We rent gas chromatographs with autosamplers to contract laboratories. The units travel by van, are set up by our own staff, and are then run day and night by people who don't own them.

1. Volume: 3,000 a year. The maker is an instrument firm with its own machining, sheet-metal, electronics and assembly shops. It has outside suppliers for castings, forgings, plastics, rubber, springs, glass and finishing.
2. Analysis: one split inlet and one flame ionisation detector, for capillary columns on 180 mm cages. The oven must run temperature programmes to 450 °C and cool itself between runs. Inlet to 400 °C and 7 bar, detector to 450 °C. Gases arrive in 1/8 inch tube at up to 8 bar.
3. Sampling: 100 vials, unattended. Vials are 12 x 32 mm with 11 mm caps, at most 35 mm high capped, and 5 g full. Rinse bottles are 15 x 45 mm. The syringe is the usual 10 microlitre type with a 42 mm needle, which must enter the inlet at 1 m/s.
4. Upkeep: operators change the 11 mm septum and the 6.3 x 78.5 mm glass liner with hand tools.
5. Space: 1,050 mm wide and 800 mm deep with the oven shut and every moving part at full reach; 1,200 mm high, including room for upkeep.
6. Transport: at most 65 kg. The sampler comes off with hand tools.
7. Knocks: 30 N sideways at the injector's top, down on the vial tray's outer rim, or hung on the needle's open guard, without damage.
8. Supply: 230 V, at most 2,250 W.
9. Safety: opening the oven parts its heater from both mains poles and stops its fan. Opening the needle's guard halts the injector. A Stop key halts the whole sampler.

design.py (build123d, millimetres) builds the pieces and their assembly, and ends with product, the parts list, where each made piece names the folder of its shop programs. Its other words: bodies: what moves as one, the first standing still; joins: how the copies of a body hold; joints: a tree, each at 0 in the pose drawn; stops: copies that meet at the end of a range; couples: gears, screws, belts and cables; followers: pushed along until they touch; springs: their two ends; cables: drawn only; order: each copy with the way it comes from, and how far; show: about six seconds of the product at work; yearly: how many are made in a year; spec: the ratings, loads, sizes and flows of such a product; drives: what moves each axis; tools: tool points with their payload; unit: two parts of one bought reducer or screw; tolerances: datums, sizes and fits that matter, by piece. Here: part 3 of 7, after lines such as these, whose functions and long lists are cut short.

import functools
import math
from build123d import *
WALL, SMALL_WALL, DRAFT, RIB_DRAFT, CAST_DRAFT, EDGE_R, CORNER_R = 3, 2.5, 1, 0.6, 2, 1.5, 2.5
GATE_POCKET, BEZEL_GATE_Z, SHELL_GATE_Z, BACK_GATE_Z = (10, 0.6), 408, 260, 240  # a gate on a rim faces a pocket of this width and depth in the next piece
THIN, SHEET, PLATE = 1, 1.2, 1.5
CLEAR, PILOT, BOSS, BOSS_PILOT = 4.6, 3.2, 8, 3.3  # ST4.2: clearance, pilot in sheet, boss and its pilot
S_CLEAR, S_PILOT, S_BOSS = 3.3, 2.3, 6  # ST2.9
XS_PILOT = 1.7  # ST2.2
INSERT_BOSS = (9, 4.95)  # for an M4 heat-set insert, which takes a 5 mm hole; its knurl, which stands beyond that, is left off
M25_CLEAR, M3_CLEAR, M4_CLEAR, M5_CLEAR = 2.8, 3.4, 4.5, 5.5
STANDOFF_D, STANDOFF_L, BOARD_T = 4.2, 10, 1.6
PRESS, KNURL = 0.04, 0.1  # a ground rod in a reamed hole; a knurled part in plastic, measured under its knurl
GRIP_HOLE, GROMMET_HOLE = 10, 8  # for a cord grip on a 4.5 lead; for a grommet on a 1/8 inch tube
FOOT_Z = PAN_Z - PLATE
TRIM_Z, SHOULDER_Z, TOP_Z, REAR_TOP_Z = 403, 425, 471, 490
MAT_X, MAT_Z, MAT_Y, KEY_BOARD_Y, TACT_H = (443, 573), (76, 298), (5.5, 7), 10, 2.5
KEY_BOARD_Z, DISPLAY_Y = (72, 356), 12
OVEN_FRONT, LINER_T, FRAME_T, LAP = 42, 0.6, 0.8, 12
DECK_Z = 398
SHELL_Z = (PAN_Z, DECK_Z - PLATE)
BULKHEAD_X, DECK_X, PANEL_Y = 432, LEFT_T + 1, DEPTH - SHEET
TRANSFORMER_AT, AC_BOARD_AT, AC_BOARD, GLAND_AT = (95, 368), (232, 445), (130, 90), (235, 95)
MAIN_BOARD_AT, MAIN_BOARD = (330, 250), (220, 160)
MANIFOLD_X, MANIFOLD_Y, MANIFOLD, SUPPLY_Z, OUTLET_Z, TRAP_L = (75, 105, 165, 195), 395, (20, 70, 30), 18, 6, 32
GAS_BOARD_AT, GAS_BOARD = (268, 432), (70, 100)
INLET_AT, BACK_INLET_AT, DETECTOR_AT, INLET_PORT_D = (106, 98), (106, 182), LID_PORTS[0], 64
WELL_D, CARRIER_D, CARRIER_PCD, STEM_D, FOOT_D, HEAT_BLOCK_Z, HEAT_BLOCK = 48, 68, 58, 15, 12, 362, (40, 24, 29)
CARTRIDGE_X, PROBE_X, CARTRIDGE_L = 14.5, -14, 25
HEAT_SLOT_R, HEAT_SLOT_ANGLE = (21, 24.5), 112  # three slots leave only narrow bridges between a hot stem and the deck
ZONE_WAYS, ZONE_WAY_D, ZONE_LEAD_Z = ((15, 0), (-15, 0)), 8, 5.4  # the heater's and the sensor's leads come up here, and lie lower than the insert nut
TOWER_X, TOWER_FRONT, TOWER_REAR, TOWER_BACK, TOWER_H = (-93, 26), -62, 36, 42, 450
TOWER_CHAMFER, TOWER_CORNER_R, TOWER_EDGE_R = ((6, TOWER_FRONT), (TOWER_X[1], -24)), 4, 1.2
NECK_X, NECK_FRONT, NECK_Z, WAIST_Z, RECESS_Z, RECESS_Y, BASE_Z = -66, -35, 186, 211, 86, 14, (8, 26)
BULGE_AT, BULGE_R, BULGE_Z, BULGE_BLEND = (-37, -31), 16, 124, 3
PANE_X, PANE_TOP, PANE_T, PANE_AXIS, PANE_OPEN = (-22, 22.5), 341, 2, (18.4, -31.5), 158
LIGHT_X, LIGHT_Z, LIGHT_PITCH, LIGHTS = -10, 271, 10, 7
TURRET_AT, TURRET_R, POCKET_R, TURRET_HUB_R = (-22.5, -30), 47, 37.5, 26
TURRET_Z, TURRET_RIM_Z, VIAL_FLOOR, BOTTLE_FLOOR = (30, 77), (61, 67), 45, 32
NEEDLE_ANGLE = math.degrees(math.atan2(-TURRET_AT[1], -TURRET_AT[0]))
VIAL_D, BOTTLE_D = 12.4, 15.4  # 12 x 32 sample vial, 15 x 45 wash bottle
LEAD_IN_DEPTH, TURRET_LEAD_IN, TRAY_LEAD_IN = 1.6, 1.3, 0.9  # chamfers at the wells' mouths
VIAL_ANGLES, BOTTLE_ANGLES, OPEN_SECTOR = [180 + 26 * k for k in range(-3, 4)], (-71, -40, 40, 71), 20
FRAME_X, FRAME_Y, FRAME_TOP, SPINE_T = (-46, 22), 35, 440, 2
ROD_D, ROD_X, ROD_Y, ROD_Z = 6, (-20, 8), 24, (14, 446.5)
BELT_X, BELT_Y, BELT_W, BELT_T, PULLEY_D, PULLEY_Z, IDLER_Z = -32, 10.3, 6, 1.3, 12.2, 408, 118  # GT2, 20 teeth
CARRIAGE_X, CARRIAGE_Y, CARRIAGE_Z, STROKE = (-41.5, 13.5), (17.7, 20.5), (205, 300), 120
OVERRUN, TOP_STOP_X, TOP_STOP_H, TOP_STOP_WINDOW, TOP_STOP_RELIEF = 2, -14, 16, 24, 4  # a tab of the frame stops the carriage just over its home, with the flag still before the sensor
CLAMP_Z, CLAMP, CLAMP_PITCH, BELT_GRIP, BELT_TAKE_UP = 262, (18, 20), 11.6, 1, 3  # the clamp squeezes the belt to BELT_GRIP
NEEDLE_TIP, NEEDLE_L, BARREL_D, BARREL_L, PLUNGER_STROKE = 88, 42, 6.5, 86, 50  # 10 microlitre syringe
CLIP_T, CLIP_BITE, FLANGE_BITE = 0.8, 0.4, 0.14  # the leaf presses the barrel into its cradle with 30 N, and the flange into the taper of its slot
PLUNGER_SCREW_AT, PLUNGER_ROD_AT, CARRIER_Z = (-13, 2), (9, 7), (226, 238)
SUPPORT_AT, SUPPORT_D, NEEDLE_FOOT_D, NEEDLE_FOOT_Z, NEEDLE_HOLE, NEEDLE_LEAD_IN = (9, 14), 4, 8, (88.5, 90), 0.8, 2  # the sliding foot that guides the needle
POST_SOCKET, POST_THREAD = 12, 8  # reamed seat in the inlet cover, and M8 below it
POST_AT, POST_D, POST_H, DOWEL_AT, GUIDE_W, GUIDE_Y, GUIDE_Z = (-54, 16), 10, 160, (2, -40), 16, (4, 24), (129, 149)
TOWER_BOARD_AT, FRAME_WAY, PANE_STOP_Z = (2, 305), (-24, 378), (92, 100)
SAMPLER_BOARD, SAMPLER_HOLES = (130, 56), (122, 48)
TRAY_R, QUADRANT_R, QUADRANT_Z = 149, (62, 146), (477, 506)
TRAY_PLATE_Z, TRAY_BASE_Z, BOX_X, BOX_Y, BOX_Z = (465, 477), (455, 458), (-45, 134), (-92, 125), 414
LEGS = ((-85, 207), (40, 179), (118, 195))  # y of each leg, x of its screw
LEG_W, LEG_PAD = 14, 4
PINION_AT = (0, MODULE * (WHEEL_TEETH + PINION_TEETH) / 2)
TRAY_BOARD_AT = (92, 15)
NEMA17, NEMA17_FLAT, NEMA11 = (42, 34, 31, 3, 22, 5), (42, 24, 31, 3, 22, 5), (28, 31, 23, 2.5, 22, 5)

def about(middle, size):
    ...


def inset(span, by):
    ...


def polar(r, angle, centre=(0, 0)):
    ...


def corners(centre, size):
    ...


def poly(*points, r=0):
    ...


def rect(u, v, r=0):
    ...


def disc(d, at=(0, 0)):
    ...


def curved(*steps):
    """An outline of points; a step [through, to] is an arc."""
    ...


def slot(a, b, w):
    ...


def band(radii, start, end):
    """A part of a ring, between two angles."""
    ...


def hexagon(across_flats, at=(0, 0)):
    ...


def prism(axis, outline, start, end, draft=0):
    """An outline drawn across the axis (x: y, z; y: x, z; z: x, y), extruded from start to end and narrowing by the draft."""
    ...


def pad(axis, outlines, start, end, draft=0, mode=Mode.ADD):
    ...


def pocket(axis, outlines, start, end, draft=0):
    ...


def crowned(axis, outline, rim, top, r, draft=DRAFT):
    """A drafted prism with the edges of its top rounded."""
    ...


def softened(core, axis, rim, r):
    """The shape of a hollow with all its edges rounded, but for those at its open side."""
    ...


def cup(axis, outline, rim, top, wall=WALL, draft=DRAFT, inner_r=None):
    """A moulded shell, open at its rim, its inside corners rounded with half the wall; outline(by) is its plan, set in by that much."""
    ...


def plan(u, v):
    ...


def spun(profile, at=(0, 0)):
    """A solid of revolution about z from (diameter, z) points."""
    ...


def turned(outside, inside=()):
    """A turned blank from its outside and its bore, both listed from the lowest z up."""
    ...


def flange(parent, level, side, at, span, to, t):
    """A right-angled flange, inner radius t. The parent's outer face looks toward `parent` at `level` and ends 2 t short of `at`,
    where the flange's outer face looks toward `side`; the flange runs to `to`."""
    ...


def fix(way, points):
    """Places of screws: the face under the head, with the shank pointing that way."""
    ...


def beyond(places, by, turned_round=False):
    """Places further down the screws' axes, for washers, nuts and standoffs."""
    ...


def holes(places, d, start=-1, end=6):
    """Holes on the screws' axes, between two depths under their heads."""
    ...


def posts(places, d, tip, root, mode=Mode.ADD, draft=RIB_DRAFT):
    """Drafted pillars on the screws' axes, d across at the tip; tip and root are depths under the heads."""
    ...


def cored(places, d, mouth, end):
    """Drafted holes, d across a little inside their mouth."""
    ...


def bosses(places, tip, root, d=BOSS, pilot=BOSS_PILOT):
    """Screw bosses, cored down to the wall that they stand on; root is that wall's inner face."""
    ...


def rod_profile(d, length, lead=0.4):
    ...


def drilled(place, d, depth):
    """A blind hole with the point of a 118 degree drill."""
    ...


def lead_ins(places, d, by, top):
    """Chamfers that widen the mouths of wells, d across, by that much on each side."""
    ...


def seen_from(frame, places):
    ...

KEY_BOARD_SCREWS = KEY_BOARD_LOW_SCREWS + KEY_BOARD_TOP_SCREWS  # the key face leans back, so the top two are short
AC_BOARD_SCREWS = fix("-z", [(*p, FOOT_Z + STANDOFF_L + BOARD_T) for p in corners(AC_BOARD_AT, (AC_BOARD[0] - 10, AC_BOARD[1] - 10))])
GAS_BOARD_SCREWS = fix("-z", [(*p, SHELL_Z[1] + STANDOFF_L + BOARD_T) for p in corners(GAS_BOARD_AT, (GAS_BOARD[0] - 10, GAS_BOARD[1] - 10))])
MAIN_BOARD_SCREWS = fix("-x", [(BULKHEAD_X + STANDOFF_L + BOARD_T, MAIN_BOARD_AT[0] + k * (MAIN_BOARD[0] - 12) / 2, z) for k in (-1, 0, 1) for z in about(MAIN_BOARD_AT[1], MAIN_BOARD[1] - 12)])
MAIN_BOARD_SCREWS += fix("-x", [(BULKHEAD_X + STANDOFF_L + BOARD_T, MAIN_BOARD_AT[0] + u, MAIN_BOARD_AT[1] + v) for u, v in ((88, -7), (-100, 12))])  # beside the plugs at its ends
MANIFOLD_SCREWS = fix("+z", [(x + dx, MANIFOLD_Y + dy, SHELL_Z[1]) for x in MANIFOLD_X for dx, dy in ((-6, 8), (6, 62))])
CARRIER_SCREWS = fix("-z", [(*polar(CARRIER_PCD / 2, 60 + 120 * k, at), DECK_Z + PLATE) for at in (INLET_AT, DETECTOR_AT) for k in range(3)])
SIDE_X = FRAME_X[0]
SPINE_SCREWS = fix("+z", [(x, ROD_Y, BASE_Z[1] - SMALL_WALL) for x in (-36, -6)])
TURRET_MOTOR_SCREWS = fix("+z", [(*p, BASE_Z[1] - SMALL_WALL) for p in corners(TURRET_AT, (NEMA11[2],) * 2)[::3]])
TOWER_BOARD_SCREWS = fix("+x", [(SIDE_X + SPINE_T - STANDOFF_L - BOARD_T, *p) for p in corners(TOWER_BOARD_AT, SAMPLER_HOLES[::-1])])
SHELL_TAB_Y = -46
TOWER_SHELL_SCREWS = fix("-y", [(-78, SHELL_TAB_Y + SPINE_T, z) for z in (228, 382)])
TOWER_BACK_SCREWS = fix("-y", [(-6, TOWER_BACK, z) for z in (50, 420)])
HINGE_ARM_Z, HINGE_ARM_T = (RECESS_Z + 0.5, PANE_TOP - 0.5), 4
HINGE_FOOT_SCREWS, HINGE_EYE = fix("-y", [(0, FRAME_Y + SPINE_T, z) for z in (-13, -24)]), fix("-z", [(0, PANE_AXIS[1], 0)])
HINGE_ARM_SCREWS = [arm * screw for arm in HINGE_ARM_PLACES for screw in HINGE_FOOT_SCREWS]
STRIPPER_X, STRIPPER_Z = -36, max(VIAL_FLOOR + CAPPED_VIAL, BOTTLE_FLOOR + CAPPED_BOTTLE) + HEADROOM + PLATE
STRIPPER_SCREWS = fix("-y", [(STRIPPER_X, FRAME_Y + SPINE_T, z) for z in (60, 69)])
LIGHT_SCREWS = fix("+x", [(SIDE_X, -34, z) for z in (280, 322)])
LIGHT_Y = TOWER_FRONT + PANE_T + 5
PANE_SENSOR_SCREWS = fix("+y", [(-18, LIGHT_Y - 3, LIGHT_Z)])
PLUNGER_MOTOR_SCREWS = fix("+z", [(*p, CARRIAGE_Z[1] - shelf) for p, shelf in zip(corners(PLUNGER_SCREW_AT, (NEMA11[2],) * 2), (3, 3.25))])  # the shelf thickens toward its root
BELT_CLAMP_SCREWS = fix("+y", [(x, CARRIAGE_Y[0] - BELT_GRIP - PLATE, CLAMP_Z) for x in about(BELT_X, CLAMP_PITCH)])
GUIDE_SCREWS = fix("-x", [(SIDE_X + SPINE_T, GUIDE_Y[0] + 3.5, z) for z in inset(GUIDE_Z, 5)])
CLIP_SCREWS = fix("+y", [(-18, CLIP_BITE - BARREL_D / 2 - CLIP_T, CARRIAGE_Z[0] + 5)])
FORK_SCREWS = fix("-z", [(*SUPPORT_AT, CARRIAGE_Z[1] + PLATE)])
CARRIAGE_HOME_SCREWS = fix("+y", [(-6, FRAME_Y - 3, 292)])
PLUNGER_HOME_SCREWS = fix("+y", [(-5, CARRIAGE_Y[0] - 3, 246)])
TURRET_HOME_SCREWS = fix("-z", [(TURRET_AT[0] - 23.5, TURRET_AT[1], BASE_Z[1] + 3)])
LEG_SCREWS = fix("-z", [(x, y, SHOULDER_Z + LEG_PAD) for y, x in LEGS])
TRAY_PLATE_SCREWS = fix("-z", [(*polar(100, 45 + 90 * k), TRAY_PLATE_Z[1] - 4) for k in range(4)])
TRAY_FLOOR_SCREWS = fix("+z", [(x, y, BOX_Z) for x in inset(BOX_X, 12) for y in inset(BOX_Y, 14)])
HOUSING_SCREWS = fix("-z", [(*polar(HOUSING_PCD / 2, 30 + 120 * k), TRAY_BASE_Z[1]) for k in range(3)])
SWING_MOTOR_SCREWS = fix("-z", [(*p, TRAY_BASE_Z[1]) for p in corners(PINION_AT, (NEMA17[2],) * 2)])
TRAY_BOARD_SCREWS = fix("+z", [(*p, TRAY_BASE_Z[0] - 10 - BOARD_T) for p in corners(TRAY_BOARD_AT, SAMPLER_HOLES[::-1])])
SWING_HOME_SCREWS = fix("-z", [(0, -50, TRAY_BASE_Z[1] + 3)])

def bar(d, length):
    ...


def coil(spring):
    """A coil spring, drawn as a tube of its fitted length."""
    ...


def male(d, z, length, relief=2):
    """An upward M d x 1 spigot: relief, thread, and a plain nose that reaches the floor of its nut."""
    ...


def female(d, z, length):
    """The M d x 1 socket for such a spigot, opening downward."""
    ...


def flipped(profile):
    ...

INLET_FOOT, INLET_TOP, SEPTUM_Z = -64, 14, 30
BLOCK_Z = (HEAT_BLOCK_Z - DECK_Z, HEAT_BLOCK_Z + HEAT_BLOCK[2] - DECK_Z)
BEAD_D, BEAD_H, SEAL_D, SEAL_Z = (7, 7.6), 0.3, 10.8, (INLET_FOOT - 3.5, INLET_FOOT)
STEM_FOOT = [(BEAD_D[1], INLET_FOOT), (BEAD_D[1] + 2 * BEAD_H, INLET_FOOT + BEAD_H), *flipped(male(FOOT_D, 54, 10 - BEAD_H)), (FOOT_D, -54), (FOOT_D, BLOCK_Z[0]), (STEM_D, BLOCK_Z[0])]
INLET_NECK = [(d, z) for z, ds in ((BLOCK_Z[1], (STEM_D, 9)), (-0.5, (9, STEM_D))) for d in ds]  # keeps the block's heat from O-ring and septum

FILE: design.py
INLET_BODY = ([*STEM_FOOT, *INLET_NECK, (STEM_D, PLATE), (20, PLATE), (20, 5), *male(20, 5, 9)],
              [(BEAD_D[0], INLET_FOOT), (BEAD_D[0], INLET_TOP - 1.85), (10.7, INLET_TOP)])  # the cone presses the O-ring 14% against liner and top insert
SEPTUM_SEAT, SEPTUM_T = SEPTUM_Z - 2.8, 3.4  # 11 mm septum, squeezed 18%
NEEDLE_BORE, SWEEP_D, SWEEP_Z, PURGE_X, PURGE_D = 2, 6.5, SEPTUM_SEAT - 1, 2.7, 1  # the purge rises in the needle's bore, crosses the septum's underside and leaves at its rim
TOP_INSERT = ([(18.6, INLET_TOP), (18.6, INLET_TOP + 2), (16, INLET_TOP + 2), (16, 21), *male(16, 21, 9)],
              [(6.5, INLET_TOP), (6.5, INLET_TOP + 1.5), (NEEDLE_BORE, INLET_TOP + 1.5), (NEEDLE_BORE, SWEEP_Z), (SWEEP_D, SWEEP_Z), (SWEEP_D, SEPTUM_SEAT), (11, SEPTUM_SEAT), (11, SEPTUM_Z)])
INSERT_NUT = ([(24, 7), (28, 8.2), (28, 16.8), (24, 18)], [*female(20, 7, 7)[:3], (19, INLET_TOP + 2), (16.2, INLET_TOP + 2), (16.2, 18)])
SEPTUM_NUT = ([(21, 23), (22, 23.5), (22, 34), (20, 35)], [*female(16, 23, 7), (2, SEPTUM_Z), (2, 32), (8, 35)])
COLUMN_BORE, FERRULE_D, FERRULE_Z, COLUMN_NUT_L = 1, 3.2, SEAL_Z[0] - 2, 15  # 60 degree seat for a graphite ferrule; the column nut presses on the ferrule alone
FERRULE_CONE = [(FERRULE_D, SEAL_Z[0]), (COLUMN_BORE, SEAL_Z[0] + (FERRULE_D - COLUMN_BORE) / 2 / math.tan(math.radians(30)))]
REDUCER_D, REDUCER_Z, CUP_Z = 18, (-77, -56), -70
REDUCER = ([(9, REDUCER_Z[0]), (10, REDUCER_Z[0] + 0.5), (10, CUP_Z - 1.8), (8.4, CUP_Z - 1.8), (8.4, CUP_Z), (REDUCER_D, CUP_Z), (REDUCER_D, REDUCER_Z[1] - 0.5), (REDUCER_D - 1, REDUCER_Z[1])],
           [(5, REDUCER_Z[0]), (5, SEAL_Z[0]), (FOOT_D - 1, SEAL_Z[0]), (FOOT_D - 1, INLET_FOOT + 0.4), (FOOT_D, INLET_FOOT + 0.4), (FOOT_D, REDUCER_Z[1])])
JET_SEAT, JET_THREAD, JET_WELL, STEM_BORE = -19, 6, 12, 5.2  # the whole jet stands inside the heat block; the well takes a 7 mm nut driver
DETECTOR_NECK, DETECTOR_TOP, HOUSING_D = (17, 28), 51, 26  # the thin neck keeps the PTFE under 260 C
INSULATOR_Z, INSULATOR_H = (30, 40), 4
COLLAR_Z, COLLAR_D = (INSULATOR_Z[0] + INSULATOR_H, INSULATOR_Z[1]), 12  # the chimney clamps the collector's collar between the two insulators
DETECTOR_BASE = ([*STEM_FOOT, (STEM_D, PLATE), (18, PLATE), (18, DETECTOR_NECK[0]), *((JET_WELL + 1.6, z) for z in DETECTOR_NECK), (HOUSING_D, DETECTOR_NECK[1]), (HOUSING_D, DETECTOR_TOP - 0.5), (HOUSING_D - 1, DETECTOR_TOP)],
                 [(BEAD_D[0], INLET_FOOT), (BEAD_D[0], INLET_FOOT + 1), (STEM_BORE, INLET_FOOT + 1), (STEM_BORE, JET_SEAT - JET_THREAD), (5, JET_SEAT - JET_THREAD), (5, JET_SEAT),
                  (JET_WELL, JET_SEAT), (JET_WELL, INSULATOR_Z[0]), (15, INSULATOR_Z[0]), *flipped(female(16, -DETECTOR_TOP, 7))[1:]])
JET = tuple([(d, JET_SEAT + z) for d, z in side] for side in ([(4.2, -5.5), (5, -5.1), (5, -1.5), (3.8, -1.5), (3.8, 0), (7, 0), (8.2, 0.4), (8.2, 5), (2.5, 12)], [(1.8, -5.5), (1.8, 8), (0.5, 8), (0.5, 12)]))
COLLECTOR_Z = (JET[0][-1][1] + 1, 50)  # it begins just over the jet's tip, round the flame
INSULATOR = tuple([(d, 0), (d, INSULATOR_H)] for d in (14.9, 9.1))
COLLECTOR = ([(8.4, COLLECTOR_Z[0]), (9, COLLECTOR_Z[0] + 0.3), (9, COLLAR_Z[0]), (COLLAR_D - 0.6, COLLAR_Z[0]), (COLLAR_D, COLLAR_Z[0] + 0.3), (COLLAR_D, COLLAR_Z[1] - 0.3), (COLLAR_D - 0.6, COLLAR_Z[1]),
              (9, COLLAR_Z[1]), (9, COLLECTOR_Z[1] - 0.3), (8.4, COLLECTOR_Z[1])], [(7, z) for z in COLLECTOR_Z])
CHIMNEY_Z = (INSULATOR_Z[1] + INSULATOR_H, 63)
CHIMNEY = ([*flipped(male(16, -CHIMNEY_Z[0] - 9, 9)), (22, CHIMNEY_Z[0] + 9), (22, CHIMNEY_Z[1] - 1), (20, CHIMNEY_Z[1])], [(11.5, z) for z in CHIMNEY_Z])
PORT_LEVEL, FUEL_Z = 19.5, (JET_SEAT - 8, JET_SEAT + 4)  # hydrogen enters under the jet, air beside it
SPLIT_PORT, CARRIER_PORT, PURGE_PORT = fix("-y", [(0, 10, 3.2)]), fix("-y", [(0, 8, PORT_LEVEL)]), fix("-y", [(PURGE_X, 8, PORT_LEVEL)])
PURGE_DROP, PURGE_SEAT_L, FUEL_PORTS = fix("-z", [(PURGE_X, 0, SWEEP_Z)]), 8.6, fix("-y", [(0, STEM_D / 2, z) for z in FUEL_Z])
SIGNAL_PORT, IGNITER_PORT, TUBE_D = fix("-x", [(HOUSING_D / 2, 0, sum(COLLAR_Z) / 2)]), fix("-y", [(0, 11, 57.5)]), 1.6  # 1/16 inch tube, brazed in
JET_HEXAGON, INSERT_NUT_HEXAGON, REDUCER_FLATS = 7, 24, (16, CUP_Z, CUP_Z + 8)  # flats: across, from, to
BLOCK_SCREW_Z, DIMPLE_D, DIMPLE_DEPTH, DIMPLE_TIP = 6, 4.2, 0.7, 1.04  # the heat block's set screw stands in a dimple, so the block stays up when heat slackens it
DIMPLE = fix("+y", [(0, -STEM_D / 2, BLOCK_Z[0] + BLOCK_SCREW_Z)])

# The interconnect, along its own axis from the detector's housing: a spring presses on the collector and on the pin that ends the signal lead.
SLEEVE_SPAN, CONTACT_D, PIN_HEAD_Z, PIN_END = (-5, 20), 4.5, (3, 5), 24
INTERCONNECT = ([(7, SLEEVE_SPAN[0]), (8, SLEEVE_SPAN[0] + 0.5), (8, -1.8), (6.4, -1.8), (6.4, 0), (10, 0), (10, 29.5), (9, 30)], [*((CONTACT_D + 0.1, z) for z in SLEEVE_SPAN), (3.2, SLEEVE_SPAN[1]), (3.2, 30)])
CONTACT_SLEEVE = ([(CONTACT_D, z) for z in SLEEVE_SPAN], [(2.6, SLEEVE_SPAN[0]), (2.6, PIN_HEAD_Z[1]), (1.6, PIN_HEAD_Z[1]), (1.6, SLEEVE_SPAN[1])])
CONTACT_Z = (COLLAR_D - HOUSING_D) / 2
CONTACT_SPRING = dict(wire=0.3, outer=2.4, active_coils=12, free_length=13, fitted_length=PIN_HEAD_Z[0] - CONTACT_Z)  # 1.9 N


def lathe_piece(profile, *ports, flats=None, hexagon_bar=None, dimples=()):
    with BuildPart() as piece:
        turned(*profile)
        for places, d, depth in ports:
            holes(places, d, -1, depth)
        for place in dimples:
            drilled(place, DIMPLE_D, DIMPLE_DEPTH)
        if flats:
            across, *span = flats
            pocket("z", [rect((-across, across), (way * across / 2, way * across)) for way in (-1, 1)], *span)
        if hexagon_bar:
            pad("z", hexagon(hexagon_bar), profile[0][0][1], profile[0][-1][1], mode=Mode.INTERSECT)
    return piece.part


def make_inlet_body():
    return lathe_piece(INLET_BODY, (SPLIT_PORT, TUBE_D, 9), dimples=DIMPLE)


def make_top_insert():
    """Both its tubes leave to the rear and run free for 250 mm, so that it lifts off the liner and swings aside on their spring."""
    with BuildPart() as insert:
        turned(*TOP_INSERT)
        holes(CARRIER_PORT, TUBE_D, -1, 8)
        drilled(PURGE_PORT[0], TUBE_D, PURGE_SEAT_L)
        holes(PURGE_DROP, PURGE_D, 0, SWEEP_Z - PORT_LEVEL)
    return insert.part


def make_insert_nut():
    """Draws the top insert down without turning it and its tubes; a slotted 24 mm socket comes straight down through the cover's port, astride the tubes."""
    return lathe_piece(INSERT_NUT, hexagon_bar=INSERT_NUT_HEXAGON)


def make_septum_nut():  # knurled
    return lathe_piece(SEPTUM_NUT)


def make_reducer():
    return lathe_piece(REDUCER, flats=REDUCER_FLATS)


def make_detector_base():
    return lathe_piece(DETECTOR_BASE, (FUEL_PORTS, TUBE_D, STEM_D / 2), (SIGNAL_PORT, 8, 8), dimples=DIMPLE)


def make_jet():
    return lathe_piece(JET, hexagon_bar=JET_HEXAGON)


def make_insulator():
    return lathe_piece(INSULATOR)


def make_collector():
    return lathe_piece(COLLECTOR)


def make_chimney():  # knurled
    return lathe_piece(CHIMNEY, (IGNITER_PORT, 5, 8))


def make_interconnect():  # knurled
    return lathe_piece(INTERCONNECT)


def make_contact_sleeve():
    return lathe_piece(CONTACT_SLEEVE)


def make_contact_spring():
    return coil(CONTACT_SPRING)


CUP_D, CUP_H, CUP_R, CUP_HOLE = 44, 31.5, 4, 10.4


def make_cup():
    with BuildPart() as shell:
        add(crowned("z", disc(CUP_D + 2 * FRAME_T), CUP_H, -FRAME_T, CUP_R + FRAME_T, 0))
        add(crowned("z", disc(CUP_D), CUP_H, 0, CUP_R, 0), mode=Mode.SUBTRACT)
        pocket("z", disc(CUP_HOLE), -2, 1)
    return shell.part


def make_carrier_plate():
    with BuildPart() as plate:
        pad("z", disc(CARRIER_D), 0, PLATE)
        pocket("z", [disc(STEM_D + 0.1), *(disc(ZONE_WAY_D, at) for at in ZONE_WAYS), *(band(HEAT_SLOT_R, *about(60 + 120 * k, HEAT_SLOT_ANGLE)) for k in range(3))], -1, 2)
        holes(seen_from(Pos(*INLET_AT, DECK_Z), CARRIER_SCREWS[:3]), CLEAR)
    return plate.part


BLOCK_SET_SCREW, CARTRIDGE_D, PROBE_D = fix("+y", [(0, -STEM_D / 2 - 6, BLOCK_SCREW_Z)]), 6.5, 3  # the screw bears below the jet's well
FUEL_SLOT_W, FUEL_SLOT_Z = 4, 6  # way for the detector's two tubes
HEAT_WELLS = [(fix("-z", [(x, 0, HEAT_BLOCK[2])])[0], d + 0.1) for x, d in ((CARTRIDGE_X, CARTRIDGE_D), (PROBE_X, PROBE_D))]  # heater and sensor draw out upward


def make_heat_block():
    with BuildPart() as block:
        pad("z", rect(about(0, HEAT_BLOCK[0]), about(0, HEAT_BLOCK[1])), 0, HEAT_BLOCK[2])
        pocket("z", disc(STEM_D + 0.1), 0, HEAT_BLOCK[2])
        for place, d in HEAT_WELLS:
            drilled(place, d, CARTRIDGE_L)
        holes(BLOCK_SET_SCREW, 4, 0, 10)
        pocket("y", slot((0, FUEL_SLOT_Z + FUEL_SLOT_W / 2), (0, HEAT_BLOCK[2] + FUEL_SLOT_W), FUEL_SLOT_W), 0, HEAT_BLOCK[1])
    return block.part


VALVE_Y, GAUGE_Y = 45, 20
MANIFOLD_MOUNTS = seen_from(Pos(MANIFOLD_X[0], MANIFOLD_Y, DECK_Z), beyond(MANIFOLD_SCREWS[:2], PLATE))
VALVE_PORT, GAUGE_PORT = fix("-z", [(0, VALVE_Y, MANIFOLD[2])]), fix("-z", [(0, GAUGE_Y, MANIFOLD[2])])
SUPPLY_PORT, OUTLET_PORT = fix("-y", [(0, MANIFOLD[1], SUPPLY_Z)]), fix("+y", [(0, 0, OUTLET_Z)])
MANIFOLD_HOLES = [  # place, thread, its depth, drill, its depth, passage's depth; the valve's nose seals in its bore between supply and outlet
    (VALVE_PORT[0], 10, 9, 9, 19, 25), (GAUGE_PORT[0], 5, 6, 4.2, 9, 24), (SUPPLY_PORT[0], 5, 6, 4.2, 9, 23), (OUTLET_PORT[0], 5, 6, 4.2, 19, VALVE_Y + 1),
    *((p, 3, 6, 2.5, 8.5, 0) for p in MANIFOLD_MOUNTS)]
PASSAGE_D = 4


def make_manifold():
    with BuildPart() as block:
        pad("y", rect(about(0, MANIFOLD[0]), (0, MANIFOLD[2])), 0, MANIFOLD[1])
        for place, thread, thread_depth, d, depth, passage in MANIFOLD_HOLES:
            holes([place], thread, 0, thread_depth)
            drilled(place, d, depth)
            if passage:
                drilled(place, PASSAGE_D, passage)
    return block.part


# ================================================================ Circuit boards

AC_BOARD_PLACE = Pos(*AC_BOARD_AT, FOOT_Z + STANDOFF_L)
GAS_BOARD_PLACE = Pos(*GAS_BOARD_AT, SHELL_Z[1] + STANDOFF_L)
MAIN_BOARD_PLACE = Plane((BULKHEAD_X + STANDOFF_L, *MAIN_BOARD_AT), x_dir=(0, 1, 0), z_dir=(1, 0, 0)).location
KEY_BOARD_PLACE = Plane((sum(MAT_X) / 2, KEY_BOARD_Y + BOARD_T, sum(KEY_BOARD_Z) / 2), x_dir=(1, 0, 0), z_dir=(0, -1, 0)).location
TOWER_BOARD_PLACE = Plane((SIDE_X + SPINE_T - STANDOFF_L, *TOWER_BOARD_AT), x_dir=(0, 0, 1), z_dir=(-1, 0, 0)).location
TRAY_BOARD_PLACE = Plane((*TRAY_BOARD_AT, TRAY_BASE_Z[0] - 10), x_dir=(0, -1, 0), z_dir=(0, 0, -1)).location
BOARDS = {name: (size, [(p.position.X, p.position.Y) for p in seen_from(place, screws)]) for name, size, place, screws in (
    ("ac", AC_BOARD, AC_BOARD_PLACE, AC_BOARD_SCREWS), ("gas", GAS_BOARD, GAS_BOARD_PLACE, GAS_BOARD_SCREWS), ("main", MAIN_BOARD, MAIN_BOARD_PLACE, MAIN_BOARD_SCREWS),
    ("key", (MAT_X[1] - MAT_X[0], KEY_BOARD_Z[1] - KEY_BOARD_Z[0]), KEY_BOARD_PLACE, KEY_BOARD_SCREWS), ("sampler", SAMPLER_BOARD, TOWER_BOARD_PLACE, TOWER_BOARD_SCREWS))}
BOARD_HOLE = 3.2
PLUGS = {  # where the connectors stand on each board
    "ac": {"mains": (3, 31), "switch": (-44, -36), "heater": (-22, -36), "fan": (-2, -36), "transformer": (-57, 2), "relay": (24, -36), "contactor": (40, 1)},
    "gas": {"main": (27, 0), **{f"gauge {k}": (-27, 10 * k - 45) for k in range(1, 5)}, **{f"valve {k}": (-27, 10 * k - 5) for k in range(1, 5)}},
    "main": {"door": (-85, -70), "flaps": (-55, -70), "relay": (-25, -70), "contactor": (-10, -70), "supply": (55, -70), "oven": (-88, 70), "inlet fan": (-72, 70), "inlet": (-50, 70), "detector": (-25, 70),
             "igniter": (10, 70), "signal": (42, 70), "gas": (85, 70), "keypad": (-102, 30), "tower": (102, 40), "tray": (102, 0), "host": (102, -40)},
    "key": {"main": (-10, 132), "display": (-40, 132)},
    "sampler": {"link": (-56, 0), "panel": (40, -22), **{f"motor {k}": (30 * k - 60, 22) for k in (1, 2, 3)}, **{f"home {k}": (16 * k - 46, -22) for k in (1, 2, 3)}},
}


def bare_board(name):
    size, mounts = BOARDS[name]
    with BuildPart() as board:
        pad("z", rect(about(0, size[0]), about(0, size[1])), 0, BOARD_T)
        pocket("z", [disc(BOARD_HOLE, at) for at in mounts], 0, BOARD_T)
    return board.part


def make_ac_board():
    return bare_board("ac")


def make_gas_board():
    return bare_board("gas")


def make_main_board():
    return bare_board("main")


def make_key_board():
    return bare_board("key")


def make_sampler_board():
    return bare_board("sampler")


# ================================================================ Injector tower

def tower_outline(by, bottom, inner_r=0):
    x0, x1 = inset(TOWER_X, by)
    return poly((x0, TOWER_H - by), (x0, WAIST_Z + 0.4 * by), (NECK_X + by, NECK_Z + 0.4 * by), (NECK_X + by, bottom), (x1, bottom), (x1, TOWER_H - by), r=inner_r if by else CORNER_R)


@functools.cache
def tower_body(by):
    """The tower's outside, set in by that much."""
    (x0, y0), (x1, y1) = TOWER_CHAMFER
    lean, corner = (x1 - x0) / (y1 - y0), 9 + 1.41 * by
    shift = by * math.hypot(1, lean)
    with BuildPart() as body:
        pad("y", tower_outline(by, -10, CORNER_R), TOWER_REAR, TOWER_FRONT + by, RIB_DRAFT)
        pocket("z", poly((x0 - shift - 10 * lean, y0 - 10), (x1 + 20, y0 - 10), (x1 - shift + 10 * lean, y1 + 10)), -20, TOWER_H + 1)
        fillet(body.edges().filter_by(Axis.Z).sort_by_distance((x0, y0, WAIST_Z))[0], TOWER_CORNER_R - by)
        fillet(body.edges().filter_by(lambda edge: edge.bounding_box().max.Y < y1 + 3), by / 2 or TOWER_EDGE_R)
        pocket("x", poly((-80, -20), (NECK_FRONT + by, -20), (NECK_FRONT + by, NECK_Z + 2 + 0.4 * by), (TOWER_FRONT + by - 2.5, WAIST_Z + 2.3 + 0.4 * by), (-80, WAIST_Z + 3)), -100, 40)
        pocket("z", poly((NECK_X - 2, NECK_FRONT - 2), (NECK_X + corner + 2, NECK_FRONT - 2), (NECK_X - 2, NECK_FRONT + corner + 2)), -20, NECK_Z - 1 + by)  # room for the arm
        r = BULGE_R - by
        bulge = Face(Wire([Edge.make_three_point_arc((0, 0, BULGE_Z - r), (r * math.sqrt(0.5), 0, BULGE_Z - r * math.sqrt(0.5)), (r, 0, BULGE_Z)),
                           *Wire.make_polygon([(r, 0, BULGE_Z), (r, 0, WAIST_Z), (0, 0, WAIST_Z), (0, 0, BULGE_Z - r)], close=False).edges()]))
        add(Pos(*BULGE_AT) * Rot(0, 0, 90) * Solid.revolve(bulge, 360, Axis.Z))
        fillet(body.edges(Select.NEW), BULGE_BLEND + by)
    return body.part


def pane_outline(grow=0):
    (x0, x1), low, (bx, _) = inset(PANE_X, -grow), RECESS_Z - grow, BULGE_AT
    round_bulge = lambda angle: polar(BULGE_R + 8 - grow, angle, (bx, BULGE_Z))
    return curved((x0, PANE_TOP + grow), (x0, WAIST_Z + 3), (x0 + 3, NECK_Z - 3), (x0 + 3, round_bulge(40)[1] + 3), round_bulge(35), [round_bulge(-40), round_bulge(-120 - 4 * grow)],
                  (round_bulge(-120 - 4 * grow)[0], low), (x1, low), (x1, PANE_TOP + grow))


def gate_pocket(z):
    """Room in the seam between the tower's shell and back for a gate's vestige, seen from the side."""
    return rect(about(TOWER_REAR, 2 * GATE_POCKET[1]), about(z, GATE_POCKET[0]))


PANE_GAPS = [(-21, inset((RECESS_Z, PANE_TOP), -0.5)), *((2, (z, z + 5)) for z in (RECESS_Z + 6, PANE_TOP - 5))]  # in the right wall, as (y of the floor, z): the door's edge and the slots at its hinges


def make_tower_shell():
    with BuildPart() as shell:
        add(tower_body(0))
        add(tower_body(SMALL_WALL), mode=Mode.SUBTRACT)
        bosses(TOWER_SHELL_SCREWS, SPINE_T, SHELL_TAB_Y + SPINE_T - TOWER_FRONT - SMALL_WALL)
        pocket("y", pane_outline(0.5), TOWER_FRONT - 1, -23)
        pocket("x", [rect((-70, floor), z) for floor, z in PANE_GAPS], PANE_X[1] - 3, TOWER_X[1] + 1)
        pocket("x", poly((-70, -20), (TOWER_BACK, -20), (TOWER_BACK, BASE_Z[1]), (RECESS_Y, BASE_Z[1] + 0.3), (RECESS_Y, RECESS_Z - 1), (-70, RECESS_Z + 0.2)), -100, 40)  # room for the turret
        pocket("x", gate_pocket(BACK_GATE_Z), *about(TOWER_X[0], 4 * SMALL_WALL))
    return shell.part


def make_tower_back():
    with BuildPart() as back:
        cup("y", lambda by: tower_outline(by, BASE_Z[1] + 0.3 + by), TOWER_REAR, TOWER_BACK, SMALL_WALL)
        posts(TOWER_BACK_SCREWS, BOSS, TOWER_BACK - FRAME_Y - SPINE_T, 1)
        holes(TOWER_BACK_SCREWS, CLEAR)
        pocket("z", rect(inset(FRAME_X, -0.5), (TOWER_REAR - 1, FRAME_Y + SPINE_T + 0.3)), BASE_Z[1], BASE_Z[1] + 4)
        pocket("y", disc(GRIP_HOLE, TOWER_CABLE_AT), TOWER_REAR + 1, TOWER_BACK + 1)
        pocket("x", gate_pocket(SHELL_GATE_Z), *about(TOWER_X[0], 4 * SMALL_WALL))
    return back.part


TOWER_CABLE_AT, MAGNET_AT, PANE_NOTCH, PANE_LUG = (-55, 44), (-16.5, 333), ((13, 30), (-50, -20)), HINGE_ARM_T + 0.85
PANE_PIN_D = 3


def make_tower_door():
    with BuildPart() as door:
        add(tower_body(0))
        add(tower_body(PANE_T), mode=Mode.SUBTRACT)
        pad("y", pane_outline(), -29, TOWER_FRONT - 1, 0, Mode.INTERSECT)
        for edge, way in ((RECESS_Z, 1), (PANE_TOP, -1)):
            pocket("z", rect(*PANE_NOTCH), edge - way, edge + way * PANE_LUG)  # the hinge arms reach in here
            pad("y", rect((16, 20.6), sorted((edge + way * PANE_LUG, edge + way * (PANE_LUG + 2.5)))), -35, -29, RIB_DRAFT)
            pad("z", disc(PANE_PIN_D, PANE_AXIS), edge + way * 0.2, edge + way * (PANE_LUG + 0.6))  # passes right through its arm
        pad("y", disc(7.2, MAGNET_AT), TOWER_FRONT + 1, LIGHT_Y, RIB_DRAFT)
        pocket("y", disc(4.1, MAGNET_AT), LIGHT_Y - 3, LIGHT_Y + 1)
        pocket("y", [disc(3.5, (LIGHT_X, LIGHT_Z + LIGHT_PITCH * k)) for k in range(LIGHTS)], TOWER_FRONT - 1, TOWER_FRONT + PANE_T)
    return door.part


TOWER_BASE_PLAN = plan((NECK_X, TOWER_X[1]), (-48, TOWER_BACK))
TOWER_FEET = fix("+z", [(x, y, 0) for x, y in ((-56, -36), (-28, 35), (16, -39))])
ROD_SEATS = fix("-z", [(x, ROD_Y, BASE_Z[1]) for x in ROD_X])


def make_tower_base():
    with BuildPart() as base:
        cup("z", TOWER_BASE_PLAN, *BASE_Z, SMALL_WALL)
        posts(TOWER_FEET, 3.5, 0, BASE_Z[1] - 1)
        posts(fix("+z", [(*POST_AT, 0)]), POST_D + 5, 0, BASE_Z[1] - 1)
        bosses(fix("+z", [(*DOWEL_AT, 0)]), 0.5 - WALL, BASE_Z[1] - SMALL_WALL)  # stands in the inlet cover's slot
        posts(ROD_SEATS, ROD_D + 4.6, BASE_Z[1] - ROD_Z[0] + 2, 1)
        posts(TURRET_HOME_SCREWS, 5, 9.5, 4)
        cored(ROD_SEATS, ROD_D + 0.4, -0.1, BASE_Z[1] - ROD_Z[0])  # the rods lie between these floors and the shell's roof
        holes(SPINE_SCREWS, CLEAR, 0, 3)
        holes(TURRET_HOME_SCREWS, XS_PILOT, 0, 10)
        holes(TURRET_MOTOR_SCREWS, M25_CLEAR)
        pocket("z", disc(POST_D + 0.8, POST_AT), -1, BASE_Z[1] + 1, RIB_DRAFT)
        pocket("z", [disc(14), slot((0, 0), SUPPORT_AT, 8)], BASE_Z[1] - SMALL_WALL, BASE_Z[1] + 1)  # way for syringe and needle foot
    return base.part


POST = ([(6.6, -23), (POST_THREAD, -22.3), (POST_THREAD, -15), (6.2, -15), (6.2, -POST_SOCKET - 0.55), (POST_THREAD, -POST_SOCKET - 0.55), (POST_D - 0.8, -POST_SOCKET - 0.18),
         (POST_D - 0.03, -POST_SOCKET + 0.8), (POST_D - 0.03, 1), (POST_D, 1.3), (POST_D, POST_H - 3), (POST_D - 3, POST_H)],)  # its shoulder seats on the cone at the socket's floor
POST_FLATS = (8, POST_H - 14, POST_H)


def make_post():
    return lathe_piece(POST, flats=POST_FLATS)


GUIDE_BORE, GUIDE_TAP = POST_D + 0.8, 7.5


def make_post_guide():  # takes a knock on the tower to the post's top
    with BuildPart() as guide:
        pad("z", rect((SIDE_X - GUIDE_W, SIDE_X), GUIDE_Y), *GUIDE_Z)
        pocket("z", disc(GUIDE_BORE, POST_AT), *GUIDE_Z)
        holes(GUIDE_SCREWS, 3, 0, SPINE_T + GUIDE_TAP)
        for screw in beyond(GUIDE_SCREWS, SPINE_T):
            drilled(screw, 2.5, GUIDE_TAP + 2.5)
    return guide.part


def make_tower_frame():
    back = FRAME_Y + SPINE_T
    stop_root, stop_z = TOP_STOP_X - 2 * SPINE_T, (CARRIAGE_Z[1] + OVERRUN, CARRIAGE_Z[1] + OVERRUN + TOP_STOP_H)
    with BuildPart() as frame:
        pad("y", rect((FRAME_X[0] + 2 * SPINE_T, FRAME_X[1]), inset((BASE_Z[1], FRAME_TOP), 2 * SPINE_T)), FRAME_Y, back)
        flange("+y", back, "-z", BASE_Z[1], (FRAME_X[0] + 2 * SPINE_T, FRAME_X[1]), ROD_Y - 5.5, SPINE_T)
        flange("+y", back, "+z", FRAME_TOP, (ROD_X[0] - 8, ROD_X[1] + 8), ROD_Y - 7, SPINE_T)
        flange("+y", back, "-x", SIDE_X, (PANE_STOP_Z[0], PULLEY_Z + 24), -14, SPINE_T)
        pad("x", [rect((SHELL_TAB_Y + 2 * SPINE_T, -14), (218, 392)), rect((NECK_FRONT + PANE_T, -14), PANE_STOP_Z)], SIDE_X, SIDE_X + SPINE_T)
        for screw in TOWER_SHELL_SCREWS:
            flange("+x", SIDE_X + SPINE_T, "-y", SHELL_TAB_Y, about(screw.position.Z, 20), -86, SPINE_T)
        reliefs = [disc(TOP_STOP_RELIEF, (stop_root, z)) for z in inset(stop_z, -TOP_STOP_RELIEF / 2)]
        pocket("y", [rect((stop_root, stop_root + TOP_STOP_WINDOW), inset(stop_z, -TOP_STOP_RELIEF)), *reliefs], FRAME_Y, back)
        flange("+y", back, "+x", TOP_STOP_X, stop_z, CARRIAGE_Y[0], SPINE_T)  # the carriage's upper stop, bent out of that window
        pocket("z", [disc(ROD_D + 0.1, (x, ROD_Y)) for x in ROD_X], 0, TOWER_H)
        motor = [(NEMA17[4] + 0.4, (BELT_Y, PULLEY_Z)), *((M3_CLEAR, at) for at in corners((BELT_Y, PULLEY_Z), (NEMA17[2],) * 2))]
        take_up = [slot(*((y, end) for end in about(z, BELT_TAKE_UP)), d) for d, (y, z) in motor]  # the motor slides up to tension the belt
        pocket("x", [*take_up, disc(STANDOFF_D, (BELT_Y, IDLER_Z)), disc(12, FRAME_WAY)], SIDE_X - 1, SIDE_X + 3)
        holes(TOWER_SHELL_SCREWS, CLEAR)
        holes(GUIDE_SCREWS + HINGE_ARM_SCREWS, M3_CLEAR)
        holes(STRIPPER_SCREWS + LIGHT_SCREWS, S_CLEAR)
        holes(TOWER_BACK_SCREWS + SPINE_SCREWS, PILOT, 0, 9)
        holes(TOWER_BOARD_SCREWS, STANDOFF_D, 0, 13)
        holes(CARRIAGE_HOME_SCREWS, 2)
    return frame.part


def make_guide_rod():
    return bar(ROD_D, ROD_Z[1] - ROD_Z[0])


SLEEVE_D, SLEEVE_WALL, STOP_Z = 8, 0.9, (BASE_Z[1] + SPINE_T, CARRIAGE_Z[0] - STROKE)


def make_stop_sleeve():  # the carriage's hard stop at the lower end of its stroke
    with BuildPart() as sleeve:
        pad("z", disc(SLEEVE_D), *STOP_Z)
        pocket("z", disc(SLEEVE_D - 2 * SLEEVE_WALL), *STOP_Z)
    return sleeve.part

def make_hinge_arm(machined=True):
    """30 N on the open door lowers it 0.4 mm, a tenth of what the upper pin stands in its eye."""
    with BuildPart() as arm:
        pad("z", [rect((-3.5, 3.5), (PANE_AXIS[1], FRAME_Y - 2 * HINGE_ARM_T)), disc(7, (0, PANE_AXIS[1]))], -HINGE_ARM_T, 0)
        flange("+z", 0, "+y", FRAME_Y, (-3.5, 3.5), -30, HINGE_ARM_T)
        if machined:
            holes(HINGE_EYE, PANE_PIN_D + 0.2)
            holes(HINGE_FOOT_SCREWS, 3, 0, SPINE_T + HINGE_ARM_T)
    return arm.part


def make_stripper():
    """Holds a vial down as the needle leaves it; its fork lets the barrel and the needle foot pass."""
    x0, x1 = about(STRIPPER_X, 10)
    with BuildPart() as arm:
        pad("z", [poly((x0, FRAME_Y - 2 * PLATE), (x0, -5), (0, -5), (0, 5), (x1, 5), (x1, FRAME_Y - 2 * PLATE)), disc(15)], STRIPPER_Z - PLATE, STRIPPER_Z)
        flange("+z", STRIPPER_Z, "+y", FRAME_Y, (x0, x1), 55, PLATE)
        pocket("z", [disc(NEEDLE_FOOT_D + 1), slot((0, 0), SUPPORT_AT, 6.4)], STRIPPER_Z - 2, STRIPPER_Z + 1)
        holes(STRIPPER_SCREWS, S_PILOT)
    return arm.part


LIGHT_PLACES = fix("+y", [(LIGHT_X, LIGHT_Y + THIN, LIGHT_Z + LIGHT_PITCH * k) for k in range(2, 6)])


def make_light_panel():
    span, side = (LIGHT_Z - 8, PANE_TOP - 2), SIDE_X + SPINE_T
    with BuildPart() as panel:
        pad("y", rect((side + 2 * THIN, 0), span), LIGHT_Y, LIGHT_Y + THIN)
        flange("-y", LIGHT_Y, "-x", side, span, -29, THIN)
        holes(LIGHT_PLACES, 3.1, -2, 1)
        holes(LIGHT_SCREWS, S_PILOT)
        holes(PANE_SENSOR_SCREWS, XS_PILOT)
        holes([Pos(0, 0, 11) * PANE_SENSOR_SCREWS[0]], 3)
    return panel.part


SLEEVE_Z = [(CARRIAGE_Z[0], CARRIAGE_Z[0] + 14), (CARRIAGE_Z[1] - 14, CARRIAGE_Z[1])]
FLANGE_Z = (NEEDLE_TIP + NEEDLE_L + BARREL_L - 2, NEEDLE_TIP + NEEDLE_L + BARREL_L)
PLUNGER_ROD_D = 4
ROD_BORES = [disc(ROD_D + 0.2, (ROD_X[0], ROD_Y)), slot(*((x, ROD_Y) for x in about(ROD_X[1], 0.6)), ROD_D + 0.2)]  # the second is oblong, so that the rods can't bind
SUPPORT_BORE = disc(SUPPORT_D + 0.2, SUPPORT_AT)


def make_carriage():
    (x0, x1), (front, back), (low, high) = CARRIAGE_X, CARRIAGE_Y, CARRIAGE_Z
    left, nose, clip = ROD_X[0] - 5.5, 1 - BARREL_D / 2, CLIP_SCREWS[0].position
    with BuildPart() as carriage:
        pad("y", [rect((left, x1), CARRIAGE_Z), rect((x0, left + 1), about(CLAMP_Z, CLAMP[1])), rect((left - 2.5, left + 1), (high - 3.28, high))], front, back)
        pad("y", [rect(about(x, 10.6), z) for x in ROD_X for z in SLEEVE_Z], back, ROD_Y + 5.2, RIB_DRAFT)
        pad("y", [rect((BELT_X + way * (BELT_W / 2 + 0.3), BELT_X + way * CLAMP[0] / 2), about(CLAMP_Z, CLAMP[1])) for way in (-1, 1)], front, front - BELT_GRIP)  # seats of the belt clamp
        posts(BELT_CLAMP_SCREWS, S_BOSS - 0.4, 10, 5)
        pad("y", rect(about(CARRIAGE_HOME_SCREWS[0].position.X, 2.6), (278, 284)), back, FRAME_Y - 4.5, RIB_DRAFT)  # home flag
        pad("y", rect((left - 2.5, x1), (high - 3.28, high + 0.4)), front, -13, RIB_DRAFT)  # motor shelf
        pocket("z", rect((left - 3, x1 + 1), (-14, front + 1)), high, high + 1)
        under, over = inset(FLANGE_Z, FLANGE_BITE)
        pad("y", [rect((clip.X + 1, x1), (low, low + 3)), rect((clip.X + 1, 6), (under - 3, under)), rect((-7, 6), (over, over + 3))], front, nose, RIB_DRAFT)
        bosses(CLIP_SCREWS, CLIP_T, front - clip.Y, 7.4, 3.95)  # for an M3 heat-set insert
        pocket("z", slot((0, -0.05), (0, -10), BARREL_D + 0.1), low - 1, under + 0.5)  # the barrel's cradle
        pocket("z", slot((0, 0), (0, -10), 3), over - 0.5, over + 4)
        pocket("z", [*ROD_BORES, SUPPORT_BORE, disc(PLUNGER_ROD_D - KNURL, PLUNGER_ROD_AT)], low - 1, high + 1)
        pocket("z", disc(NEMA11[4] + 0.3, PLUNGER_SCREW_AT), high - 4, high + 1)
        holes(PLUNGER_MOTOR_SCREWS, M25_CLEAR)
        holes(BELT_CLAMP_SCREWS, S_PILOT, 0, 11)
        posts(PLUNGER_HOME_SCREWS, 5, 9.5, 5)
        holes(PLUNGER_HOME_SCREWS, XS_PILOT, 0, 10)
    return carriage.part


def make_plunger_rod():  # knurled at its top
    return bar(PLUNGER_ROD_D, CARRIAGE_Z[1] - CARRIAGE_Z[0])


SUPPORT_L, SUPPORT_TAP = CARRIAGE_Z[1] - NEEDLE_FOOT_Z[0], 5
SUPPORT_SPRING = dict(wire=0.5, outer=5.5, active_coils=60, free_length=135, fitted_length=CARRIAGE_Z[0] - NEEDLE_FOOT_Z[1])  # 1.7 to 5 N


def make_support_rod():
    with BuildPart() as rod:
        turned(*rod_profile(SUPPORT_D, SUPPORT_L))
        top = fix("-z", [(0, 0, SUPPORT_L)])
        drilled(top[0], 2.05, SUPPORT_TAP + 2)
        holes(top, 2.5, 0, SUPPORT_TAP)
    return rod.part


def make_needle_foot(machined=True):
    """Lands on the vial's cap or the septum nut and guides the needle there, while the carriage goes on."""
    low, high = NEEDLE_FOOT_Z
    with BuildPart() as foot:
        pad("z", [disc(NEEDLE_FOOT_D), slot((0, 0), SUPPORT_AT, 5), disc(SUPPORT_D + 3, SUPPORT_AT)], low, high)
        pocket("z", disc(SUPPORT_D + 0.05, SUPPORT_AT), low, high)
        if machined:
            add(spun([(0, low), (NEEDLE_HOLE, low), (NEEDLE_HOLE, high - (NEEDLE_LEAD_IN - NEEDLE_HOLE) / 2), (NEEDLE_LEAD_IN, high), (0, high)]), mode=Mode.SUBTRACT)
    return foot.part


def make_support_fork():
    """Stops the foot on the carriage's top, and straddles a guide rod so that the foot can't swing."""
    x, top = ROD_X[1], CARRIAGE_Z[1]
    with BuildPart() as fork:
        pad("z", rect(about(x, ROD_D + 5), (SUPPORT_AT[1] - 4, ROD_Y + 3), 0.8), top, top + PLATE)
        pocket("z", slot((x, ROD_Y - 0.5), (x, ROD_Y + ROD_D), ROD_D + 0.2), top, top + PLATE)
        holes(FORK_SCREWS, M25_CLEAR)
    return fork.part


def make_support_spring():
    return coil(SUPPORT_SPRING)


def make_belt_clamp():
    with BuildPart() as clamp:
        pad("y", rect(about(BELT_X, CLAMP[0]), about(CLAMP_Z, CLAMP[1]), 1), CARRIAGE_Y[0] - BELT_GRIP - PLATE, CARRIAGE_Y[0] - BELT_GRIP)
        holes(BELT_CLAMP_SCREWS, S_CLEAR)
    return clamp.part


def make_syringe_clip():
    """A flat leaf spring, drawn unbent: the thumb screw seats it on its boss, and the barrel lifts its free end."""
    at = CLIP_SCREWS[0].position
    with BuildPart() as clip:
        pad("y", slot((at.X, at.Z), (4, at.Z), 7.5), at.Y, at.Y + CLIP_T)
        holes(CLIP_SCREWS, M3_CLEAR)
    return clip.part


BUTTON_D, BUTTON_Z, NUT_D = 7, (229, 233), 8
THUMB_SCREW = fix("+y", [(0, -BUTTON_D / 2 - 10, sum(BUTTON_Z) / 2)])


CARRIER_BORES = ((NUT_D - KNURL, PLUNGER_SCREW_AT), (PLUNGER_ROD_D + 0.2, PLUNGER_ROD_AT))


def make_plunger_carrier(machined=True):
    low, high = CARRIER_Z
    with BuildPart() as carrier:
        pad("z", [disc(NUT_D + 5, PLUNGER_SCREW_AT), disc(PLUNGER_ROD_D + 4.6, PLUNGER_ROD_AT), slot((0, 0), PLUNGER_ROD_AT, 2.6), slot((0, 0), PLUNGER_SCREW_AT, 2.6)], high, low, RIB_DRAFT)
        pad("z", slot(*((PLUNGER_HOME_SCREWS[0].position.X - 0.5, y) for y in (1, 11)), 2.2), high, low, RIB_DRAFT)  # home flag
        pad("z", [disc(BUTTON_D + 4.4), rect((-3, 3), (-10, 0))], high, low + 1.5, RIB_DRAFT)
        pocket("z", [disc(d - 0.2, at) for d, at in CARRIER_BORES], low - 1, high + 1, RIB_DRAFT)
        pocket("z", disc(BUTTON_D + 0.1), low - 1, BUTTON_Z[1])
        pocket("z", [disc(BUTTON_D - 1), rect((-1.2, 1.2), (-8.2, 0))], high + 1, BUTTON_Z[1] + 2)
        holes(THUMB_SCREW, 2.3, 0, 11)
        if machined:
            pocket("z", [disc(d, at) for d, at in CARRIER_BORES], low - 1, high + 1)
            holes(THUMB_SCREW, 3, 0, 11)
    return carrier.part


TURRET = Pos(*TURRET_AT) * Rot(0, 0, NEEDLE_ANGLE)
WELLS = [(polar(POCKET_R, a), VIAL_D, VIAL_FLOOR) for a in VIAL_ANGLES] + [(polar(POCKET_R, a), BOTTLE_D, BOTTLE_FLOOR) for a in BOTTLE_ANGLES]
TURRET_ROOT_R = 0.5  # where wells, skirt and rim meet the deck; the narrow gaps between the wells leave room for no more
KEY_HUB_Z, KEY_FLATS = (59, TURRET_Z[1] - SMALL_WALL), 8


def make_turret():
    (low, top), (lip, deck) = TURRET_Z, TURRET_RIM_Z
    under, blank = deck - 2.2, disc(2 * TURRET_R + 4)
    with BuildPart() as turret:
        add(spun([(80.4, low), (83, low), (84, deck - 2), (79.4, deck - 2)]))  # skirt
        add([prism("z", disc(d + 3.2, at), deck - 2, floor - 1.6, RIB_DRAFT) for at, d, floor in WELLS])
        fillet(turret.edges().filter_by(GeomType.BSPLINE).filter_by(lambda edge: abs((edge @ 1 - edge @ 0).Z) > 5), TURRET_ROOT_R + 0.1)
        pad("z", blank, under, deck)
        fillet(turret.edges(Select.NEW), TURRET_ROOT_R)
        add(prism("z", blank, lip, deck) - crowned("z", disc(2 * TURRET_R - 4), lip, under, TURRET_ROOT_R))  # rim
        add(crowned("z", disc(2 * (TURRET_R + (lip - low) * math.tan(math.radians(DRAFT)))), low, deck, 0.8), mode=Mode.INTERSECT)
        add(crowned("z", disc(2 * TURRET_HUB_R), deck - 1, top, EDGE_R))
        fillet(turret.edges().sort_by_distance((0, TURRET_HUB_R, deck))[0], 1)
        add(crowned("z", disc(2 * (TURRET_HUB_R - SMALL_WALL)), lip, top - SMALL_WALL, SMALL_WALL / 2), mode=Mode.SUBTRACT)
        add([crowned("z", disc(d + 0.02 * (deck + 1 - floor), at), deck + 1, floor, 0.8, RIB_DRAFT) for at, d, floor in WELLS], mode=Mode.SUBTRACT)
        lead_ins([at for at, d, _ in WELLS if d == VIAL_D], VIAL_D + 0.45, TURRET_LEAD_IN, deck)
        pad("z", [rect((-9, 9), sorted((way * (KEY_FLATS / 2 + 0.05), way * (KEY_FLATS / 2 + 2.2)))) for way in (-1, 1)], top - 2, top - 6.5, RIB_DRAFT)  # slot for the key
        pocket("z", poly(polar(29, -OPEN_SECTOR), polar(60, -OPEN_SECTOR), polar(60, OPEN_SECTOR), polar(29, OPEN_SECTOR)), low - 1, deck + 1, RIB_DRAFT)
        pocket("z", disc(M3_CLEAR), top - 4, top + 1)
    return turret.part


KEY_HUB = ([(11, KEY_HUB_Z[0]), (12, KEY_HUB_Z[0] + 0.5), (12, KEY_HUB_Z[1]), (2.3, KEY_HUB_Z[1]), (2.3, KEY_HUB_Z[1] + 1.5), (3, KEY_HUB_Z[1] + 1.5), (3, 83.6), (2.2, 84)],)
KEY_SET_SCREW, KEY_BORE = fix("-x", [(6, 0, KEY_HUB_Z[0] + 4)]), 10


def make_key_hub():
    with BuildPart() as hub:
        turned(*KEY_HUB)
        drilled(fix("+z", [(0, 0, KEY_HUB_Z[0])])[0], NEMA11[5], KEY_BORE)
        pocket("z", [rect((-7, 7), (way * KEY_FLATS / 2, way * 7)) for way in (-1, 1)], KEY_HUB_Z[1] - 4.5, KEY_HUB_Z[1])
        holes(KEY_SET_SCREW, 3, -1, 6)
    return hub.part


# ================================================================ Tray

def leg_blank(y, screw_x, by):
    ends = (TRAY_BASE_Z[1] + 1, SHOULDER_Z)[::-1 if by else 1]
    return prism("z", rect((BOX_X[1] - 2 + by, screw_x - 7 - by), about(y, LEG_W - 2 * by)), *ends, RIB_DRAFT)


def leg_pad(y, screw_x):
    return rect((screw_x - 9, screw_x + 7), about(y, LEG_W - 1), 2)


def leg_slope(screw_x, by):
    """What lies over a leg's back, seen from the front."""
    tip = screw_x - 7
    return poly((BOX_X[1] - 4, TRAY_BASE_Z[1] - 1.2 * by), (BOX_X[1] + 1, TRAY_BASE_Z[1] - 1.2 * by), (tip - 8 * (screw_x < 190), SHOULDER_Z + 7 - 1.2 * by), (tip + 1, SHOULDER_Z + 6 - 1.2 * by),
                (tip + 1, TRAY_BASE_Z[1] + 2), (BOX_X[1] - 4, TRAY_BASE_Z[1] + 2))


def leg_body(y, screw_x, by):
    """One of the three legs that stand on the inlet cover, set in by that much."""
    with BuildPart() as leg:
        add(leg_blank(y, screw_x, by))
        pocket("y", leg_slope(screw_x, by), y - LEG_W, y + LEG_W)
        if by:
            fillet(leg.edges().sort_by(SortBy.LENGTH)[-2:], by / 2)
    return leg.part


TRAY_CABLE_AT, TRAY_WAY = (TRAY_BOARD_AT[0], TRAY_BOARD_AT[1] - PLUGS["sampler"]["link"][0]), (14, -66)  # the lead enters under its plug


def make_tray_base():
    (low, top), r = TRAY_BASE_Z, WALL / 2
    with BuildPart() as base:
        pad("z", disc(2 * TRAY_R), low, top + 4, DRAFT)
        add(crowned("z", disc(2 * TRAY_R - 5), top + 4, top, SMALL_WALL / 2), mode=Mode.SUBTRACT)
        pocket("z", rect((BOX_X[1], TRAY_R + 1), (-TRAY_R, TRAY_R)), low - 1, top + 5)
        pad("z", rect(BOX_X, BOX_Y, CORNER_R), low, top)
        pad("z", rect(BOX_X, BOX_Y, CORNER_R), low, BOX_Z, RIB_DRAFT)
        fillet(base.edges().sort_by_distance((BOX_X[0], 0, low))[0], r)  # all round the box's root
        add(softened(prism("z", rect(inset(BOX_X, SMALL_WALL + 0.4), inset(BOX_Y, SMALL_WALL + 0.4)), BOX_Z, low, RIB_DRAFT), "z", BOX_Z, r), mode=Mode.SUBTRACT)
        for y, x in LEGS:
            add(leg_body(y, x, 0))
            pad("z", leg_pad(y, x), SHOULDER_Z, SHOULDER_Z + LEG_PAD)
            add(leg_body(y, x, SMALL_WALL), mode=Mode.SUBTRACT)
        on_box = base.edges().filter_by(GeomType.LINE).filter_by_position(Axis.X, BOX_X[1] - 0.5, BOX_X[1])
        fillet(on_box.filter_by_position(Axis.Z, *about((low + SHOULDER_Z) / 2, 1)), 1)  # the legs' roots
        holes(LEG_SCREWS, CLEAR, 0, 5)
        bosses(TRAY_FLOOR_SCREWS, THIN, low - BOX_Z, *INSERT_BOSS)
        bosses(TRAY_BOARD_SCREWS, BOARD_T, 10 + BOARD_T, S_BOSS, S_PILOT)
        bosses(TRAY_PLATE_SCREWS, WALL, TRAY_PLATE_Z[1] - 4 - top)
        pocket("z", [disc(32.2), disc(NEMA17[4] + 0.3, PINION_AT), disc(6, TRAY_WAY)], low - 1, top + 1)
        holes(HOUSING_SCREWS + SWING_MOTOR_SCREWS, M3_CLEAR)
        posts(SWING_HOME_SCREWS, 5, 9.5, 5)
        holes(SWING_HOME_SCREWS, XS_PILOT, 0, 10)
    return base.part


def make_tray_floor():
    with BuildPart() as floor:
        pad("z", rect(inset(BOX_X, SMALL_WALL + 0.9), inset(BOX_Y, SMALL_WALL + 0.9), 2), BOX_Z, BOX_Z + THIN)
        holes(TRAY_FLOOR_SCREWS, CLEAR)
        pocket("z", disc(GRIP_HOLE, TRAY_CABLE_AT), BOX_Z, BOX_Z + THIN)
    return floor.part
